We keep getting asked by water labs and small pharma plants for a reusable in-line filter holder: one standard 47 mm membrane disc in a hose line, to take particles and germs out of water, ethanol or compressed air at up to 20 bar. They change the membrane every day, at the bench, with wet gloves and no tools, and they complain that discs get torn or wrinkled when they close what they have now. Pumps also stop suddenly, so it has to take a surge of 5 bar backwards without bursting the disc. It needs a way to let trapped air out while the line fills, worked with the fingers and led off through a 4 mm bore hose.

It hangs in its own hoses, inlet up, so keep it under 600 g, and no more than 65 mm across so that it fits their stand clamps. I want at least 11.5 cm² of working filter area. Both ends must be M12 x 1 female, because customers own pipe adapters for that, but we ship it with tails for 10 mm bore hose. It gets steamed at 134 °C with the membrane in, and baked dry at 180 °C without it. It must come apart for washing, and no glue or grease may touch the sample.

Think 2,000 a year, and a complete factory cost of about €150. We have a general machine shop and a sheet-metal shop, and the usual firms nearby for castings, forgings, mouldings, rubber, wire parts and finishing. I'd rather not sink money into tooling before we know it sells.

The designer's answer:

The seal for a 47 mm disc ends up in a bore of about 48 mm, so at 20 bar the pressure pushes the halves apart with 1,825 mm² × 2 MPa = 3.65 kN. That load, the daily opening by hand and the fragile disc settle most of the layout.

Dry heat at 180 °C rules out the cheap clear plastics, and repeated steam is hard on anodised aluminium. PEEK and titanium would survive, but their stock costs several times as much for the same piece, which the €150 can ill afford. I choose 316 stainless steel, with PTFE, silicone and FKM as the only other materials in contact with the sample.

**Closing without wringing the disc**

The simplest holder is two halves screwed into each other. It saves a piece, but the seal then turns on the membrane as it tightens, which is the tearing the customers complain of. Bolts need tools. A sanitary clamp closes by hand, but the common ferrule for this bore is already 64 mm across, and the clamp around it passes the 65 mm limit.

So I use a union nut. The top part has a 51 mm flange. A closing ring passes over the top part from above, screws onto the base with M53 x 1.5 and draws the flange down. Two lugs on the top part, 7.7 wide, drop into 8 mm notches in the base's rim. They engage 1.2 mm before the seal starts to compress, so the top part can turn by no more than the 0.3 mm of play.

The seal is a standard 42 x 3 silicone O-ring, soft enough for hand closing. It presses the membrane's rim and also lies against the 48.2 bore, so one ring closes both the way round the membrane and the way out. The flange lands on the base's rim and leaves the ring 2.4 mm of height: 20% squeeze, whatever the hand's torque. The ring sits behind a half-dovetail nose and comes away with the top part, leaving the membrane open to forceps.

The closing ring is thinnest at its thread relief, 1.55 mm under the knurl. Direct tension there is 3,650 N / 267 mm² = 14 MPa. If the wall also takes all the bending from the lip, 2.9 mm inboard, that adds about 150 MPa. 316 yields at about 205 MPa.

**A bed that drains under full pressure**

A clogged membrane puts the full pressure on whatever lies under it. A perforated screen laid straight on the base's floor would drain only where it crosses a gutter, about a quarter of its area. I therefore use two layers. The upper one is a 0.4 mm support screen with 0.8 holes at 1.3 pitch, a third open over 40.7 mm, which gives 13.0 cm². Below it lies a 1 mm underdrain, a grid of rings and spokes with 2.5 mm slots. Six gutters under the grid lead to the outlet.

Across a slot the screen sees 2 × 2.5² / (2 × 0.4²) = 39 MPa, or about 100 MPa in the webs between holes. The grid is worst over the outlet bore. Each of six spokes carries about 19 N there, which makes some 26 N mm on a section of 0.133 mm³: about 195 MPa. That is the thinnest margin in the holder, and it takes the ring round the bore as borne all the way. As drawn, the spokes lie along the 3 mm gutters, so the ring is borne only between them. The grid must be worked out in that position, and thickened, before release.

For reverse surges a third screen, 0.8 thick, snaps into the top part 0.7 mm above the membrane. Pads between the inlet channels back it. The largest circle without backing is 15 mm across, and at 5 bar its webs see about 117 MPa.

**Letting the air out**

With the inlet up, air collects under the top part, so I cut a ring gallery there, 0.4 mm higher than the channels, and open the vent into it. The vent sits 16 mm off centre, where its 11.5 mm grip clears the inlet nipple's hexagon by 0.4 mm even at a corner.

A steel needle in a steel cone would be compact, but one scratch ruins the housing. I use a screw whose flat tip presses a replaceable PTFE washer over a 2.2 mm hole. Finger torque of 150 N mm on M7 gives about 150 / (0.2 × 7) = 107 N, or 7.5 MPa on the washer. One turn lifts it 0.5 mm, and the air leaves through a cross hole and the hollow stem. A 3 x 1.5 FKM O-ring keeps the thread dry.

The thread alone would let the screw go: it would weep after about 4.5 turns and come out at seven, and 20 bar on its 5.5 mm bore would shoot it off with about 48 N. So a flat steel clip, 1.5 thick, snaps round the top part, and its tongue reaches through the wall into a waist in the screw's stem. It stops the screw after 2.5 turns. Fingers that turn on at 150 N mm add the same 107 N to the 48 N of the pressure, and these 155 N bend the tongue with about 115 MPa. The clip is 46.6 across, so the closing ring passes over it, and the ring's lip then keeps it in. For washing, the ring comes off first, the thumbs push the clip off by its two ends, and the screw comes out.

**Steel from bar, discs from sheet**

Investment casting the two halves needs wax tooling, and every seat, bore and thread would still be machined afterwards. At 2,000 a year I turn them from bar. The base's seat, bore and closing thread are cut in one chucking, as are the top part's spigot and seal groove, so that the halves run true. Notches, lugs, gutters, channels and the slot for the vent's clip follow on the mill. The closing ring comes from thick tube. Knurls are rolled before boring, while the wall is still backed, and all turned steel is electropolished, as is the vent's clip.

The base keeps a hollow knurled skirt, 48 mm inside, around the outlet. It gives the second hand a grip. Left solid, it would add about 125 g and break the mass limit.

Both ends take the same hose nipple. Tails in one piece with the halves would lose the M12 x 1 ports and turn thick bar into swarf. A rounded nose seals on a cone in the port, metal to metal, so there is no gasket to renew.

The support screen is punched with a standard round tool; photo-etching would also do it, at an outside firm. The other two screens and the vent's clip are cut by laser. None needs its own die. All three screens get a PTFE coat; on the two that can touch the membrane, it stops the disc sticking after steaming. O-rings, membranes and hose clamps are bought.

**Putting it together**

One nipple goes into each half. The upper screen snaps into the top part and the main O-ring is stretched over the nose; then the vent gets its O-ring and washer and is screwed in, and its clip snaps on from the side. Underdrain, support screen and membrane are laid in the base. The top part goes in with its lugs in the notches, and the ring follows. Last, the nipples are seated at 10 N m, with an open spanner on the inlet and a deep socket on the outlet, inside the skirt; the lugs carry that torque, about 200 N each. Each holder is then pressure-tested with water.

**Against the brief**

- 20 bar: the closing ring holds on paper, the underdrain isn't shown to until it is reworked; to be tested, above all the underdrain over the outlet.
- 5 bar backwards: the upper screen's middle holds on paper. Its edge, slit free over the gallery, is still to be calculated, and the disc across the 1.6 mm holes checked against its maker's burst pressure; to be tested.
- Disc not torn or wrinkled: the lugs stop the twist; to be tested with wet discs.
- No tools: I estimate 3 N m at the ring; to be tested with wet gloves.
- Vent by finger, 4 mm hose: 5.2 mm barbs fit the hose; torque to be tested.
- Across: met, 57 mm.
- Mass: met, about 520 g (65 cm³ at 8 g/cm³); the two hose clamps add some 30 g.
- Filter area: met, 13.0 cm².
- Particles and germs, from water, ethanol or air: the materials stand all three; retention needs a 0.2 µm disc and a tight rim, to be proved by a bubble-point test.
- M12 x 1 ports: met for the thread; whether customers' adapters reach the outlet inside the skirt and seal on the cone is to be tested.
- 10 mm hose: the 11.2 mm barbs fit. At 20 bar the hose is pushed off with 2 MPa × 98.5 mm² = 197 N, and a hose that blows off whips, so each holder ships with two stainless worm clamps for 16 to 25 mm, with wing screws that need no tools. 1 N m on the wing of an 8 mm worm draws the band with about 1,000 / (0.2 × 8) = 625 N, which presses the hose on with 2π × 625 N = 3.9 kN; at a friction of 0.2 that holds 785 N. Holds on paper; to be tested with the hose. The inlet's clamp sits above the vent's grip with its wing on the far side, which leaves the vent free to turn. The clamps add to the cost.
- 180 °C dry: met, silicone and FKM stand about 200 °C and PTFE 260 °C. 134 °C steam: open until steam-resistant grades of both rubbers are chosen; seal life to be tested.
- Comes apart, no glue or grease: met for glue and grease; the nipples stay in, and getting the upper screen out past its lip and the vent's clip off with gloves are to be tested.
- €150: not costed; I need quotes for all pieces, clamps included, before release. Bar stock, one nipple for both ends and screens without dies serve it.

Some weak spots remain. The main O-ring is the only spring in the clamp, and thread friction alone holds the ring. Pressure far exceeds the hand's preload, so the flange lifts by whatever the ring stretches, and the 0.6 mm of squeeze must absorb it. Dry 316 threads can gall, so the closing ring and the vent's screw, both turned daily, still need a galling-resistant steel or a hard coat. The gutters total 14 mm², a third of the outlet bore, which I accept because a fine membrane restricts far more. The vent's clip can be left off after washing, and the holder then closes and works without it, so the ring must be changed to close only over the clip; that change isn't in the model yet. Until then the instructions have the clip checked each time before the ring goes on. The model still lacks the two hose clamps.

design.py (build123d, millimetres) builds the pieces and their assembly, and ends with product, the parts list, where each made piece names the folder of its shop programs. Its other words: bodies: what moves as one, the first standing still; joins: how the copies of a body hold; joints: a tree, each at 0 in the pose drawn; after: joints that move first; holds_by: the pair that keeps a setting, or hand, or load; stops: copies that meet at the end of a range; order: each copy with the way it comes from, and how far; show: about six seconds of the product at work; stands: false if it is held, hung or bolted down; comes_out: pulls right out; prop: only held or worked on; yearly: how many are made in a year; spec: the ratings, loads, sizes and flows of such a product.

FILE: design.py
"""In-line filter holder for 47 mm membranes: stainless steel, 20 bar, autoclavable."""
from math import ceil, cos, pi, radians, sin, sqrt, tan

from build123d import *


EDGE = 0.2  # break on edges that mate
CORNER = 0.4  # radius in turned corners
PLAY = 0.1  # on the diameter of what slides in a sealed bore
KNURL_DEPTH = 0.3

# Filter stack
MEMBRANE_D, MEMBRANE_T = 47, 0.1  # filter disc 47
OPEN_D = 40.7  # 13 cm2 of filter area
SUPPORT_D, SUPPORT_T, SUPPORT_HOLE, SUPPORT_PITCH = 47.2, 0.4, 0.8, 1.3  # a third open; holes punched, not etched
SUPPORT_FLATS = 46  # the membrane's edge overhangs them for the forceps, outside the O-ring's line of contact
DRAIN_D, DRAIN_T, DRAIN_RIB = 42.6, 1, 0.8  # the ribs are no wider than a hole of the support screen
DRAIN_RINGS, DRAIN_PITCH, DRAIN_SPOKES = 6, 3.3, 6
SEAL_ID, SEAL_CORD, SEAL_GAP = 42, 3, 2.4  # O-ring 42 x 3 of 60 Shore A, stretched on the nose, squeezed 20% in a room that it fills to 82%

# Back pressure screen: flat, so either face may be up; three spring fingers snap it into the top part
BACK_D, BACK_T, BACK_FIELD, BACK_HOLE, BACK_PITCH = 36.8, 0.8, 31, 1.6, 3
FINGER_W, FINGER_ANGLE, FINGER_COUNT, BARB_D, BARB_ANGLE = 1, 90, 3, 37.6, 8

# Ports: M12 x 1 female, ending in a relief and a 90 degree cone seat; depths from the back of the nipple's hexagon
PORT_D, PORT_PITCH, PORT_THREAD, PORT_RELIEF_D, PORT_DEPTH, FLOW_D = 12, 1, 8.2, 12.2, 9.5, 7.5
PORT_CORE = PORT_D - PORT_PITCH

# Key: two lugs of the top part drop into notches of the base's rim, 1.2 before the squeeze begins
LUG_W, LUG_L, NOTCH_W, NOTCH_L, KEY_ROUND, KEY_SPAN = 7.7, 1.8, 8, 2, 1.1, 60

# Base, measured from the face of its skirt
SKIRT_D, SKIRT_L, SKIRT_CHAMFER = 53, 10.5, 0.5
SKIRT_BORE, SKIRT_DEPTH, SKIRT_BEVEL, OUTLET_Z = 48, 9.5, 2, 6.5
SKIRT_KNURL = dict(d=SKIRT_D, z0=0, z1=SKIRT_L, starts=150, helix=30)
WAIST_D, WAIST_TOP = 50, 19
THREAD_D, THREAD_PITCH, THREAD_CHAMFER, BASE_L = 53, 1.5, 1, 26  # M53 x 1.5, which only the closing ring fits
SEAT_D, SEAT_Z, SEAT_L, RECESS_D = 47.5, 20, 0.6, 43  # filter 47 seat
BORE_D, LEAD_W = 48.2, 0.4  # the O-ring's bore, and its lead-in over the depth of the notches
GUTTER_W, GUTTER_DEPTH, GUTTER_COUNT = 3, 0.8, 6  # they drain every slot of the underdrain to the outlet
FLOOR_Z = SEAT_Z - DRAIN_T
MEMBRANE_Z = SEAT_Z + SUPPORT_T

# Top part, measured from the underside of its flange
TOP_D, TOP_L, TOP_CHAMFER, INLET_Z = 47, 13, 0.5, 14
FLANGE_D, FLANGE_T = 51, 5
NOSE_D, NOSE_L, NOSE_LAND, ROOT_D, ROOT_L = 42.6, 2.2, 0.4, 39.6, 0.9  # half a dovetail, which keeps the stretched O-ring
POCKET_D, CATCH_D, CATCH_W, CATCH_LIP, CATCH_LEAD = 37, 37.8, 0.9, 0.5, 0.35  # the screen's pocket and the groove for its barbs
HUB_D, CHANNEL_W, CHANNEL_COUNT, CHANNEL_Z = 15, 5, 8, -2.4
GALLERY_D, GALLERY_Z = 30, -2  # a ring channel, the highest place of the chamber: the vent opens here
LUG_D = FLANGE_D - 2 * EDGE
SPIGOT_D = BORE_D - PLAY
SPIGOT_L = BASE_L - MEMBRANE_Z - MEMBRANE_T - SEAL_GAP
NOSE_Z = -SPIGOT_L - NOSE_L
CATCH_Z = NOSE_Z + CATCH_LIP
PAD_Z = CATCH_Z + CATCH_W

# Vent port: one turn opens it, and the vent stop holds it at 2.5; the stem would stay sealed for 4.5 turns
VENT_OFFSET = 16
VENT_D, VENT_PITCH, VENT_TAPPED, VENT_DRILLED = 7, 0.5, 5.5, 6.3  # M7 x 0.5, full to 4.2 above the tap's lead
VENT_BORE, VENT_DEPTH, VENT_SEAT_HOLE, VENT_LEAD_ANGLE = 5.5, 14, 2.2, 30
VENT_CORE = VENT_D - VENT_PITCH

# Vent stop: a flat clip round the top part's crown, whose tongue enters the waist of the valve's stem
CROWN_D, STOP_Z = 42.6, 6.5
STOP_D, STOP_T, STOP_REACH = 46.6, 1.5, 3.7  # its ends snap past 0.3 a side; the closing ring's lip then keeps it in
TONGUE_X, TONGUE_W, TONGUE_SLOT_W, TONGUE_SLOT_H = 17.9, 4, 5.9, 1.6

# Closing ring, measured from its mouth
RING_D, RING_L, RING_CHAMFER = 56.3, 16, 0.6
KNURL_D, KNURL_Z = 57, 8
RING_KNURL = dict(d=KNURL_D, z0=KNURL_Z - 0.5, z1=RING_L, starts=160, helix=30)
LIP_D, LIP_T = TOP_D + 0.3, 5
RELIEF_D, RELIEF_L = THREAD_D + 0.3, 3
RING_Z = BASE_L + FLANGE_T + LIP_T - RING_L

# Hose nipple for 10 mm hose, measured from the back of its hexagon
HEX_AF, HEX_T, HEX_FACE, HEX_BEVEL = 17, 6, 16.4, 30
HEX_CORNERS = HEX_AF / cos(radians(30))
TAIL = dict(length=20, foot=11.6, root=9.4, crest=11.2, tip=9, first=6.8, pitch=7.5, land=1.2)
TAIL_BLEND = 8
STUB_D, STUB_ROUND, UNDERCUT_L, STUB_THREAD = 10.4, 1.2, 1.6, 9.1  # seated once, at 10 N m, which the key bears; it stays in for cleaning
STUB_END = -PORT_DEPTH - (PORT_CORE - STUB_D) / 2 - STUB_ROUND * (2 - sqrt(2))

# Vent valve for 4 mm hose, measured from the solid face that backs its gasket
GRIP_D, GRIP_L, GRIP_GAP, GRIP_CHAMFER = 11.5, 7.5, 1, 0.6
SPOUT = dict(length=15, foot=4.2, root=3.7, crest=5.2, tip=3.5, first=4.6, pitch=4.8, land=0.7)
SPOUT_BLEND, SPOUT_CORNER = 3, 0.3
GASKET_T, GASKET_SQUEEZE = 0.8, 0.03  # 8 MPa at 150 N mm; no steel lands, so the screw follows as it settles
STUD_D, STUD_HEAD, STUD_POINT, STUD_L = 1.5, 1.8, 1.2, 1.3  # the gasket, a spare part, is pushed on over the head; the first closing presses it tight again
TIP_D, TIP_L, CROSS_D, CROSS_Z = 4.8, 2, 1, 1.1
STEM_SEAL_ID, STEM_SEAL_CORD, GROOVE_D, GROOVE_Z, GROOVE_W = 3, 1.5, 3.1, 2.5, 2  # O-ring 3 x 1.5
STEM_WAIST_D, STEM_WAIST_Z = 3.4, 5.5  # the shoulder under the waist meets the stop's tongue
STEM_THREAD_Z, NECK_D, NECK_L = 9.5, 6.1, 1.3
STEM_BORE, SPOUT_BORE, SPOUT_DEPTH, DRILL_POINT = 1.6, 2.5, 23.5, 118
STEM_D = VENT_BORE - PLAY
GRIP_Z = VENT_DEPTH - GASKET_T + GRIP_GAP
GRIP_KNURL = dict(d=GRIP_D, z0=GRIP_Z, z1=GRIP_Z + GRIP_L, starts=30, helix=45)
VALVE_L = GRIP_Z + GRIP_L + SPOUT["length"]

UP = (Align.CENTER, Align.CENTER, Align.MIN)


def outline(*corners):
    """Half section of a turned piece, from corners (diameter, z)."""
    return Polygon(*[(d / 2, z) for d, z in corners], align=None)


def at(sketch, *corners):
    """The vertices of a half section at corners (diameter, z)."""
    return [sketch.vertices().sort_by_distance((d / 2, z))[0] for d, z in corners]


def hose_tail(z0, length, foot, root, crest, tip, first, pitch, land):
    """Corners of a hose tail with two barbs, from its foot at z0: root, crest and end of the land of each, then the tip."""
    corners = [(foot, z0)]
    for z in (z0 + length - first - pitch, z0 + length - first):
        corners += [(root, z - (crest - root) / 2), (crest, z), (crest, z + land)]
    return corners + [(tip, z0 + length)]


def port(face, hexagon):
    """Corners of an M12 x 1 port, from its mouth inward. The nipple's round nose seals on the cone, metal to metal."""
    way = 1 if face > hexagon else -1
    steps = [(PORT_D, PORT_THREAD), (PORT_RELIEF_D, PORT_THREAD), (PORT_RELIEF_D, PORT_DEPTH),
             (PORT_CORE, PORT_DEPTH), (FLOW_D, PORT_DEPTH + (PORT_CORE - FLOW_D) / 2)]
    return [(PORT_D + 2 * EDGE, face), (PORT_D, face + way * EDGE)] + [(d, hexagon + way * depth) for d, depth in steps]


def key(width):
    """The spigot's circle with two arms along x, rounded at their roots: the outline of the lugs or of their notches."""
    with BuildSketch() as shape:
        Circle(SPIGOT_D / 2)
        Rectangle(KEY_SPAN, width)
        fillet(shape.vertices().filter_by_position(Axis.X, -SPIGOT_D / 2, SPIGOT_D / 2), KEY_ROUND)
    return shape.sketch


def knurl(d, z0, z1, starts, helix):
    """What a diamond knurl takes from a band: a sleeve lined with the flanks of its pyramids."""
    rise = pi * d / starts / tan(radians(helix)) / 2
    rows = ceil((z1 - z0) / rise) + 2

    def node(i, j):  # points and roots alternate as on a chessboard
        r = d / 2 - (KNURL_DEPTH if (i + j) % 2 else 0.01)
        return r * cos(pi * i / starts), r * sin(pi * i / starts), z0 + (j - 1) * rise

    column = [Face(Wire.make_polygon([node(j % 2, j), node(j % 2 + i, j), node(j % 2, j + k)]))
              for j in range(rows + 1) for i in (-1, 1) for k in (-1, 1) if 0 <= j + k <= rows]
    rims = [Wire.make_circle(d, Plane.XY.offset(node(0, j)[2])) for j in (0, rows)]
    ends = [Face(rim, [Wire.make_polygon([node(i, j) for i in range(2 * starts)])]) for rim, j in zip(rims, (0, rows))]
    outside = Face.extrude(rims[0].edge(), (0, 0, rows * rise))
    return Solid(Shell([turn * flank for turn in PolarLocations(0, starts) for flank in column] + ends + [outside]))


def hole_rows(field, hole, pitch):
    """Rows (first x, y, count) of staggered holes that fill a round field."""
    reach, rise, rows = (field - hole) / 2, pitch * sin(radians(60)), []
    for row in range(-int(reach / rise), int(reach / rise) + 1):
        half = sqrt(reach**2 - (row * rise) ** 2) / pitch
        count = 2 * int(half + 0.5) if row % 2 else 2 * int(half) + 1
        rows.append((-(count - 1) * pitch / 2, row * rise, count))
    return rows


def make_base(knurled=True):
    with BuildPart() as base:
        with BuildSketch(Plane.XZ) as half:
            outline((SKIRT_BORE, SKIRT_DEPTH), (SKIRT_BORE, 0), (SKIRT_D, 0), (SKIRT_D, SKIRT_L),
                    (WAIST_D, SKIRT_L), (WAIST_D, WAIST_TOP), (THREAD_D, WAIST_TOP + (THREAD_D - WAIST_D) / 2), (THREAD_D, BASE_L),
                    (BORE_D + 2 * LEAD_W, BASE_L), (BORE_D, BASE_L - NOTCH_L), (BORE_D, SEAT_Z + SEAT_L + (BORE_D - SEAT_D) / 2),
                    (SEAT_D, SEAT_Z + SEAT_L), (SEAT_D, SEAT_Z), (RECESS_D, SEAT_Z), (RECESS_D, FLOOR_Z), (FLOW_D, FLOOR_Z),
                    *port(SKIRT_DEPTH, OUTLET_Z)[::-1])
            fillet(at(half, (WAIST_D, SKIRT_L)), CORNER)
            chamfer(at(half, (SKIRT_BORE, SKIRT_DEPTH)), SKIRT_BEVEL)
            chamfer(at(half, (SKIRT_D, 0), (SKIRT_D, SKIRT_L)), SKIRT_CHAMFER)
            chamfer(at(half, (THREAD_D, BASE_L)), THREAD_CHAMFER)
            chamfer(at(half, (SKIRT_BORE, 0), (FLOW_D, FLOOR_Z)), EDGE)
        revolve(axis=Axis.Z)
        with BuildSketch(Plane.XY.offset(BASE_L)):
            add(key(NOTCH_W))
        extrude(amount=-NOTCH_L, mode=Mode.SUBTRACT)
        with BuildSketch(Plane.XY.offset(FLOOR_Z)):
            with PolarLocations(0, GUTTER_COUNT // 2, angular_range=180):
                SlotOverall(OPEN_D, GUTTER_W)
        extrude(amount=-GUTTER_DEPTH, mode=Mode.SUBTRACT)
        if knurled:
            add(knurl(**SKIRT_KNURL), mode=Mode.SUBTRACT)
    return base.part


def make_top_part():
    with BuildPart() as top:
        with BuildSketch(Plane.XZ) as half:
            outline((CROWN_D, TOP_L), *port(TOP_L, INLET_Z), (FLOW_D, CHANNEL_Z), (HUB_D, CHANNEL_Z), (HUB_D, PAD_Z),
                    (CATCH_D, PAD_Z), (CATCH_D, CATCH_Z), (POCKET_D, CATCH_Z), (POCKET_D, NOSE_Z),
                    (NOSE_D, NOSE_Z), (NOSE_D, NOSE_Z + NOSE_LAND), (ROOT_D, -SPIGOT_L - ROOT_L), (ROOT_D, -SPIGOT_L),
                    (SPIGOT_D, -SPIGOT_L), (SPIGOT_D, -LUG_L), (LUG_D, -LUG_L), (LUG_D, 0), (FLANGE_D, EDGE), (FLANGE_D, FLANGE_T), (TOP_D, FLANGE_T),
                    (TOP_D, STOP_Z), (CROWN_D, STOP_Z))
            chamfer(at(half, (POCKET_D, NOSE_Z)), CATCH_LEAD)
            chamfer(at(half, (CROWN_D, TOP_L), (TOP_D, STOP_Z)), TOP_CHAMFER)
            chamfer(at(half, (NOSE_D, NOSE_Z), (SPIGOT_D, -SPIGOT_L), (LUG_D, -LUG_L), (FLANGE_D, FLANGE_T)), EDGE)
        revolve(axis=Axis.Z)
        with BuildSketch():
            Circle(FLANGE_D / 2)
            add(key(LUG_W), mode=Mode.SUBTRACT)
        extrude(amount=-LUG_L, mode=Mode.SUBTRACT)
        with BuildSketch(Plane.XY.offset(PAD_Z)):
            with PolarLocations(0, CHANNEL_COUNT // 2, angular_range=180):
                Rectangle(GALLERY_D, CHANNEL_W)
        extrude(amount=CHANNEL_Z - PAD_Z, mode=Mode.SUBTRACT)
        with BuildSketch(Plane.XY.offset(PAD_Z)):
            Circle((GALLERY_D + CHANNEL_W) / 2)
            Circle((GALLERY_D - CHANNEL_W) / 2, mode=Mode.SUBTRACT)
        extrude(amount=GALLERY_Z - PAD_Z, mode=Mode.SUBTRACT)
        with Locations((VENT_OFFSET, 0, TOP_L)):
            CounterSinkHole(VENT_D / 2, VENT_D / 2 + EDGE, VENT_TAPPED, 90)
            Hole(VENT_CORE / 2, VENT_DRILLED)
            Hole(VENT_BORE / 2, VENT_DEPTH)
            Hole(VENT_SEAT_HOLE / 2, TOP_L - GALLERY_Z)
        lead = (VENT_CORE - VENT_BORE) / 2 / tan(radians(VENT_LEAD_ANGLE))
        with Locations((VENT_OFFSET, 0, TOP_L - VENT_DRILLED - lead)):
            Cone(VENT_BORE / 2, VENT_CORE / 2, lead, align=UP, mode=Mode.SUBTRACT)
        with BuildSketch(Plane.YZ.offset(VENT_OFFSET)):
            with Locations((0, STOP_Z + TONGUE_SLOT_H / 2)):
                SlotOverall(TONGUE_SLOT_W, TONGUE_SLOT_H)
        extrude(amount=CROWN_D / 2 - VENT_OFFSET, mode=Mode.SUBTRACT)
    return top.part


def make_closing_ring(knurled=True):
    lip = RING_L - LIP_T
    with BuildPart() as ring:
        with BuildSketch(Plane.XZ) as half:
            outline((THREAD_D, 0), (RING_D, 0), (RING_D, KNURL_Z - (KNURL_D - RING_D) / 2), (KNURL_D, KNURL_Z), (KNURL_D, RING_L),
                    (LIP_D, RING_L), (LIP_D, lip), (RELIEF_D, lip), (RELIEF_D, lip - RELIEF_L), (THREAD_D, lip - RELIEF_L))
            chamfer(at(half, (RING_D, 0), (KNURL_D, RING_L)), RING_CHAMFER)
            chamfer(at(half, (THREAD_D, 0), (LIP_D, RING_L), (LIP_D, lip)), EDGE)
        revolve(axis=Axis.Z)
        if knurled:
            add(knurl(**RING_KNURL), mode=Mode.SUBTRACT)
    return ring.part


def make_hose_nipple():
    tail, step = hose_tail(HEX_T, **TAIL), (PORT_D - STUB_D) / 2
    bevel = (HEX_CORNERS - HEX_FACE) / 2 * tan(radians(HEX_BEVEL))
    with BuildPart() as nipple:
        with BuildSketch(Plane.XZ) as half:
            outline((FLOW_D, STUB_END), (STUB_D, STUB_END), (STUB_D, -STUB_THREAD),
                    (PORT_D, -STUB_THREAD + step), (PORT_D, -UNDERCUT_L - step), (STUB_D, -UNDERCUT_L), (STUB_D, 0),
                    (HEX_FACE, 0), (HEX_CORNERS, bevel), (HEX_CORNERS, HEX_T - bevel), (HEX_FACE, HEX_T),
                    *tail, (FLOW_D, tail[-1][1]))
            fillet(at(half, (STUB_D, STUB_END)), STUB_ROUND)
            fillet(at(half, *tail[3::3]), TAIL_BLEND)
            fillet(at(half, tail[0], *tail[1::3], *tail[2::3]), CORNER)
        revolve(axis=Axis.Z)
        with BuildSketch():
            Circle(HEX_CORNERS)
            RegularPolygon(HEX_AF / 2, 6, major_radius=False, mode=Mode.SUBTRACT)
        extrude(amount=HEX_T, mode=Mode.SUBTRACT)
    return nipple.part


def make_vent_valve(knurled=True):
    spout, neck, slope = hose_tail(GRIP_Z + GRIP_L, **SPOUT), GRIP_Z - NECK_L, 0.5 / tan(radians(DRILL_POINT / 2))
    with BuildPart() as valve:
        with BuildSketch(Plane.XZ) as half:
            outline((0, -STUD_L), (STUD_POINT, -STUD_L), (STUD_HEAD, -GASKET_T - EDGE), (STUD_HEAD, -GASKET_T), (STUD_D, -GASKET_T), (STUD_D, 0),
                    (TIP_D, 0), (TIP_D, TIP_L - (STEM_D - TIP_D) / 2), (STEM_D, TIP_L),
                    (STEM_D, GROOVE_Z), (GROOVE_D, GROOVE_Z), (GROOVE_D, GROOVE_Z + GROOVE_W), (STEM_D, GROOVE_Z + GROOVE_W),
                    (STEM_D, STEM_WAIST_Z), (STEM_WAIST_D, STEM_WAIST_Z), (STEM_WAIST_D, STEM_THREAD_Z - (VENT_D - STEM_D) / 2),
                    (STEM_D, STEM_THREAD_Z - (VENT_D - STEM_D) / 2), (VENT_D, STEM_THREAD_Z), (VENT_D, neck), (NECK_D, neck), (NECK_D, GRIP_Z),
                    (GRIP_D, GRIP_Z), (GRIP_D, GRIP_Z + GRIP_L), *spout, (SPOUT_BORE, VALVE_L),
                    (SPOUT_BORE, VALVE_L - SPOUT_DEPTH), (STEM_BORE, VALVE_L - SPOUT_DEPTH - (SPOUT_BORE - STEM_BORE) * slope),
                    (STEM_BORE, CROSS_Z), (0, CROSS_Z - STEM_BORE * slope))
            chamfer(at(half, (GRIP_D, GRIP_Z), (GRIP_D, GRIP_Z + GRIP_L)), GRIP_CHAMFER)
            fillet(at(half, *spout[3::3]), SPOUT_BLEND)
            fillet(at(half, spout[0], *spout[1::3], *spout[2::3]), SPOUT_CORNER)
        revolve(axis=Axis.Z)
        with Locations((0, 0, CROSS_Z)):
            Cylinder(CROSS_D / 2, STEM_D, rotation=(0, 90, 0), mode=Mode.SUBTRACT)
        if knurled:
            add(knurl(**GRIP_KNURL), mode=Mode.SUBTRACT)
    return valve.part


def make_valve_gasket():
    with BuildPart() as gasket:
        Cylinder(TIP_D / 2, GASKET_T, align=UP)
        Hole(STUD_D / 2)
    return gasket.part


def make_vent_stop():
    with BuildPart() as stop:
        with BuildSketch():
            Circle(STOP_D / 2)
            Circle(CROWN_D / 2, mode=Mode.SUBTRACT)
            with Locations((-STOP_REACH, 0)):
                Rectangle(STOP_D, STOP_D, align=(Align.MAX, Align.CENTER), mode=Mode.SUBTRACT)
            with Locations((TONGUE_X, 0)):
                Rectangle((CROWN_D + STOP_D) / 4 - TONGUE_X, TONGUE_W, align=(Align.MIN, Align.CENTER))
        extrude(amount=STOP_T)
    return stop.part


def perforated(blank, field, hole, pitch):
    holes = [Wire.make_circle(hole / 2, Plane((x + k * pitch, y, 0))) for x, y, count in hole_rows(field, hole, pitch) for k in range(count)]
    return Face(blank.face().outer_wire(), holes)


def make_support_screen():
    with BuildSketch() as blank:
        Circle(SUPPORT_D / 2)
        Rectangle(2 * SUPPORT_D, SUPPORT_FLATS, mode=Mode.INTERSECT)
    with BuildPart() as screen:
        extrude(perforated(blank, OPEN_D, SUPPORT_HOLE, SUPPORT_PITCH), amount=SUPPORT_T, dir=(0, 0, 1))
    return screen.part


def make_back_pressure_screen():
    slit = BACK_D / 2 - 1.5 * FINGER_W
    barb_line, slit_line = CenterArc((0, 0), (BARB_D - FINGER_W) / 2, 0, BARB_ANGLE), CenterArc((0, 0), slit, 0, FINGER_ANGLE)
    with BuildSketch() as blank:
        Circle(BACK_D / 2)
        with PolarLocations(0, FINGER_COUNT):
            SlotArc(barb_line, FINGER_W)
            SlotArc(slit_line, FINGER_W, mode=Mode.SUBTRACT)
        with PolarLocations(slit, FINGER_COUNT):
            Rectangle(3 * FINGER_W, FINGER_W, align=(Align.MIN, Align.CENTER), mode=Mode.SUBTRACT)
    with BuildPart() as screen:
        extrude(perforated(blank, BACK_FIELD, BACK_HOLE, BACK_PITCH), amount=BACK_T, dir=(0, 0, 1))
    return screen.part


def make_underdrain_screen():
    with BuildPart() as drain:
        with BuildSketch():
            Circle(DRAIN_D / 2)
            for ring in range(DRAIN_RINGS):
                Circle(OPEN_D / 2 - ring * DRAIN_PITCH, mode=Mode.SUBTRACT)
                Circle(OPEN_D / 2 - (ring + 1) * DRAIN_PITCH + DRAIN_RIB)
            with PolarLocations(0, DRAIN_SPOKES // 2, angular_range=180):
                Rectangle(OPEN_D + DRAIN_RIB, DRAIN_RIB)
        extrude(amount=DRAIN_T)
    return drain.part


def make_membrane():
    with BuildPart() as membrane:
        Cylinder(MEMBRANE_D / 2, MEMBRANE_T, align=UP)
    return membrane.part


def make_o_ring(bore, cord):
    with BuildPart() as ring:
        Torus((bore + cord) / 2, cord / 2)
    return ring.part


AXIS_Z, VENT_ANGLE = KNURL_D / 2, 135
BASE = Pos(0, 0, AXIS_Z) * Rot(0, 90, 0) * Rot(0, 0, VENT_ANGLE)
TOP = BASE * Pos(0, 0, BASE_L)
SEAL = TOP * Pos(0, 0, -SPIGOT_L - SEAL_GAP / 2)
VALVE = TOP * Pos(VENT_OFFSET, 0, TOP_L - VENT_DEPTH + GASKET_T - GASKET_SQUEEZE)
OUTLET = BASE * Pos(0, 0, OUTLET_Z) * Rot(180, 0, 30 + VENT_ANGLE)
INLET = TOP * Pos(0, 0, INLET_Z) * Rot(0, 0, 30)

if __name__ == "__main__":
    nipple = make_hose_nipple()
    assembly = Compound(children=[
        BASE * make_base(),  # Base-1
        OUTLET * nipple,  # Hose nipple-1
        BASE * Pos(0, 0, FLOOR_Z) * make_underdrain_screen(),  # Underdrain screen-1
        BASE * Pos(0, 0, SEAT_Z) * make_support_screen(),  # Support screen-1
        BASE * Pos(0, 0, MEMBRANE_Z) * make_membrane(),  # Membrane-1
        SEAL * make_o_ring(NOSE_D, SEAL_CORD),  # Main O-ring-1
        TOP * Pos(0, 0, CATCH_Z) * make_back_pressure_screen(),  # Back pressure screen-1
        TOP * make_top_part(),  # Top part-1
        INLET * nipple,  # Hose nipple-2
        VALVE * make_vent_valve(),  # Vent valve-1
        VALVE * Pos(0, 0, -GASKET_T) * make_valve_gasket(),  # Valve gasket-1
        VALVE * Pos(0, 0, GROOVE_Z + GROOVE_W / 2) * make_o_ring(STEM_SEAL_ID, STEM_SEAL_CORD),  # Valve O-ring-1
        TOP * Pos(0, 0, STOP_Z) * make_vent_stop(),  # Vent stop-1
        BASE * Pos(0, 0, RING_Z) * make_closing_ring(),  # Closing ring-1
    ])


def point(place, x=0, y=0, z=0):
    return list((place * Pos(x, y, z)).position)


def thread(male, d, pitch, z0, z1, x=0):
    return {"male": male, "d": d, "pitch": pitch, "from": [x, 0, z0], "to": [x, 0, z1]}


def steel(folder, *threads):
    return {"folder": folder, "material": "stainless steel 316", "finish": "polished stainless steel", "threads": list(threads)}


def screen(folder):
    return {"folder": folder, "material": "stainless steel 316", "finish": "dark grey plastic"}


def act(name, joint, start, end, grip, by, curve):
    return {"act": name, "joint": joint, "from": start, "to": end, **grip, "hold": "Base-1", "by": by, "curve": curve, "source": "worked"}


def hose(name, curve):
    return {"act": name, "mate": "hose of 10 mm bore", "at": point(INLET, z=MOUTH), "hold": "Base-1",
            "by": ["hose stretched over the barbs"], "curve": curve, "source": "worked"}


X, BACK, BAR = [1, 0, 0], [-1, 0, 0], 20
VENT_SIDE = [0, sin(radians(VENT_ANGLE)), -cos(radians(VENT_ANGLE))]  # from the holder's axis to the vent
VENT_OPEN, LIFT, PICK = 360, 24, 12
VENT_STOP = (STOP_Z - (TOP_L - VENT_DEPTH + GASKET_T - GASKET_SQUEEZE) - STEM_WAIST_Z) / VENT_PITCH * 360
RING_RISE = BASE_L - RING_Z  # the ring is then off its thread
RING_OFF = RING_RISE / THREAD_PITCH * 360
OPENED = {"ring": RING_OFF, "lift": LIFT}
MOUTH = HEX_T + TAIL["length"] - 1
VENT_GRIP = {"grip": "Vent valve-1", "at": point(VALVE, GRIP_D / 2, 0, GRIP_Z + GRIP_L / 2)}
RING_GRIP = {"grip": "Closing ring-1", "at": point(BASE, -KNURL_D / 2, 0, RING_Z + (KNURL_Z + RING_L) / 2)}
TOP_GRIP = {"grip": "Hose nipple-2", "at": point(INLET, 0, TAIL["crest"] / 2, MOUTH - 5)}
DISC_GRIP = {"grip": "Membrane-1", "at": point(BASE, 0, SUPPORT_FLATS / 2 + EDGE, MEMBRANE_Z + MEMBRANE_T)}
VENT_SEALS = [["Valve O-ring-1", "Top part-1"], ["Valve gasket-1", "Top part-1"]]
RING_LOAD = [["Main O-ring-1", "Membrane-1"], ["Closing ring-1", "Top part-1"], ["Closing ring-1", "Base-1"]]
SEAL_RUB = [["Main O-ring-1", "Base-1"], "gravity: the holder is opened with its inlet up"]

product = {
    "name": "In-line filter holder, 47 mm",
    "yearly": 2000,
    "stands": False,  # it hangs in its hose line and is opened in the hands
    "pieces": {
        "Base": steel("base", thread(True, THREAD_D, THREAD_PITCH, WAIST_TOP, BASE_L),
                      thread(False, PORT_D, PORT_PITCH, SKIRT_DEPTH, OUTLET_Z + PORT_THREAD)),
        "Top part": steel("top_part", thread(False, PORT_D, PORT_PITCH, TOP_L, INLET_Z - PORT_THREAD),
                          thread(False, VENT_D, VENT_PITCH, TOP_L, TOP_L - VENT_TAPPED, VENT_OFFSET)),
        "Closing ring": steel("closing_ring", thread(False, THREAD_D, THREAD_PITCH, 0, RING_L - LIP_T - RELIEF_L)),
        "Hose nipple": steel("hose_nipple", thread(True, PORT_D, PORT_PITCH, -STUB_THREAD, -UNDERCUT_L)),
        "Vent valve": steel("vent_valve", thread(True, VENT_D, VENT_PITCH, STEM_THREAD_Z, GRIP_Z - NECK_L)),
        "Valve gasket": {"folder": "valve_gasket", "material": "PTFE", "finish": "white plastic"},
        "Vent stop": {"folder": "vent_stop", "material": "stainless steel 316", "finish": "polished stainless steel"},
        "Support screen": screen("support_screen"),
        "Back pressure screen": screen("back_pressure_screen"),
        "Underdrain screen": screen("underdrain_screen"),
        "Main O-ring": {"bought": f"ORING {SEAL_ID}x{SEAL_CORD}", "material": "silicone", "finish": "red rubber"},
        "Valve O-ring": {"bought": f"ORING {STEM_SEAL_ID}x{STEM_SEAL_CORD}", "material": "rubber FKM", "finish": "black rubber"},
        "Membrane": {"bought": "membrane filter disc 47 mm, porous PTFE, 0.2 um", "material": "PTFE", "finish": "white plastic", "grams": 0.1, "prop": True},
    },
    "bodies": {
        # For cleaning, the two lower screens, which only lie in the base, tip out
        "base": ["Base-1", "Hose nipple-1", "Underdrain screen-1", "Support screen-1"],
        "membrane": ["Membrane-1"],
        "top": ["Top part-1", "Hose nipple-2", "Back pressure screen-1", "Vent stop-1"],
        "seal": ["Main O-ring-1"],
        "valve": ["Vent valve-1", "Valve gasket-1", "Valve O-ring-1"],
        "ring": ["Closing ring-1"],
    },
    "joins": [["Valve gasket-1", "Vent valve-1", "snap"], ["Back pressure screen-1", "Top part-1", "snap"],
              ["Vent stop-1", "Top part-1", "snap"]],
    "joints": [
        {"name": "ring", "type": "screw", "on": "base", "moves": "ring", "at": point(BASE, z=BASE_L), "axis": X, "pitch": THREAD_PITCH,
         "range": [0, RING_OFF], "comes_out": True, "holds_by": ["Closing ring-1", "Top part-1"]},
        {"name": "lift", "type": "slide", "on": "base", "moves": "top", "at": point(TOP), "axis": X,
         "range": [0, LIFT], "comes_out": True, "after": {"ring": RING_OFF}},
        {"name": "seal", "type": "slide", "on": "top", "moves": "seal", "at": point(SEAL), "axis": BACK,
         "range": [0, PICK], "comes_out": True, "after": OPENED, "holds_by": ["Main O-ring-1", "Top part-1"]},
        {"name": "membrane", "type": "slide", "on": "base", "moves": "membrane", "at": point(BASE, z=MEMBRANE_Z), "axis": X,
         "range": [0, PICK], "comes_out": True, "after": OPENED},
        {"name": "vent", "type": "screw", "on": "top", "moves": "valve", "at": point(VALVE), "axis": X, "pitch": VENT_PITCH,
         "range": [0, VENT_STOP], "holds_by": ["Valve O-ring-1", "Top part-1"]},
    ],
    "stops": [
        {"joint": "ring", "at": 0, "between": ["Closing ring-1", "Top part-1"]},
        {"joint": "lift", "at": 0, "between": ["Top part-1", "Base-1"]},
        {"joint": "vent", "at": 0, "between": ["Valve gasket-1", "Top part-1"]},
        {"joint": "vent", "at": VENT_STOP, "between": ["Vent valve-1", "Vent stop-1"]},
    ],
    "order": [
        {"put": ["Base-1"]},
        {"put": ["Hose nipple-1"], "from": BACK, "travel": 20},
        {"put": ["Underdrain screen-1"], "from": X, "travel": 15},
        {"put": ["Support screen-1"], "from": X, "travel": 15},
        {"put": ["Membrane-1"], "from": X, "travel": 15},
        {"group": "top", "steps": [
            {"put": ["Top part-1"]},
            {"put": ["Hose nipple-2"], "from": X, "travel": 15},
            {"put": ["Back pressure screen-1"], "from": BACK, "travel": 5},
            {"put": ["Main O-ring-1"], "from": BACK, "travel": 5},
            {"group": "valve", "steps": [
                {"put": ["Vent valve-1"]},
                {"put": ["Valve O-ring-1"], "from": BACK, "travel": 8},
                {"put": ["Valve gasket-1"], "from": BACK, "travel": 5}]},
            {"put": ["@valve"], "from": X, "travel": 40},
            {"put": ["Vent stop-1"], "from": VENT_SIDE, "travel": 30}]},
        {"put": ["@top"], "from": X, "travel": 15},
        {"put": ["Closing ring-1"], "from": X, "travel": 50},
    ],
    "show": [
        {"move": {"vent": VENT_OPEN}, "seconds": 0.7},
        {"move": {"ring": RING_OFF}, "seconds": 1.6},
        {"move": {"lift": RING_RISE}, "seconds": 0.7},
        {"move": {"lift": 0}, "seconds": 0.7},
        {"move": {"ring": 0}, "seconds": 1.6},
        {"move": {"vent": 0}, "seconds": 0.7},
    ],
    "spec": {
        # 180 C is dry heat, for the holder without its membrane
        "size": [85.5, 57, 57], "grams": 520, "bar": BAR, "range_c": [0, 180], "meets": ["water", "ethanol", "autoclave"],
        "mates": [["Base-1", "filter 47"], ["Membrane-1", "filter disc 47"], ["Base-1", "M12x1"], ["Top part-1", "M12x1"]],
        "wetted": ["Base-1", "Top part-1", "Hose nipple-1", "Hose nipple-2", "Vent valve-1", "Valve gasket-1", "Valve O-ring-1", "Main O-ring-1",
                   "Back pressure screen-1", "Membrane-1", "Support screen-1", "Underdrain screen-1"],
        "loads": [{"in": "Top part-1", "bar": BAR}, {"in": "Base-1", "bar": BAR},
                  {"joint": "ring", "newton_metres": 5}, {"joint": "vent", "newton_metres": 0.4}],
        "flows": [
            {"of": "air", "bar": BAR, "in": point(INLET, z=MOUTH), "out": point(OUTLET, z=MOUTH)},
            {"of": "water", "bar": BAR, "in": point(INLET, z=MOUTH), "out": point(VALVE, z=VALVE_L - 1), "open": {"vent": VENT_OPEN}, "shut": {"vent": 0}},
        ],
        "acts": [
            act("open the vent", "vent", 0, VENT_OPEN, VENT_GRIP, VENT_SEALS, [[0, 120], [10, 60], [22, 15], [VENT_OPEN, 15]]),
            hose("pull hose off barb", [[0, 70], [2, 60], [13, 35], [20, 0]]),
            act("unscrew the closing ring", "ring", 0, RING_OFF, RING_GRIP, RING_LOAD, [[0, 2500], [20, 1900], [70, 700], [144, 30], [RING_OFF, 20]]),
            act("take out the top part", "lift", 0, LIFT, TOP_GRIP, SEAL_RUB, [[0, 20], [0.6, 15], [2.3, 15], [3.3, 2], [LIFT, 2]]),
            act("pick out the membrane with forceps", "membrane", 0, PICK, DISC_GRIP, ["wet cling"], [[0, 0.1], [1, 0.01], [PICK, 0.01]]),
            act("lay in a new membrane with forceps", "membrane", PICK, 0, DISC_GRIP, [], [[PICK, 0], [0, 0.01]]),
            act("seat the top part, lugs in their notches", "lift", LIFT, 0.6, TOP_GRIP, SEAL_RUB, [[LIFT, -2], [3.3, -2], [2.3, 12], [0.6, 12]]),
            act("tighten the closing ring", "ring", RING_OFF, 0, RING_GRIP, RING_LOAD, [[RING_OFF, 20], [144, 30], [70, 900], [5, 2400], [0, 3000]]),
            hose("hose on barb", [[0, 0], [6, 35], [13, 60], [20, 70]]),
            act("close the vent", "vent", VENT_OPEN, 0, VENT_GRIP, VENT_SEALS, [[VENT_OPEN, 15], [22, 15], [10, 90], [0, 150]]),
        ],
    },
}
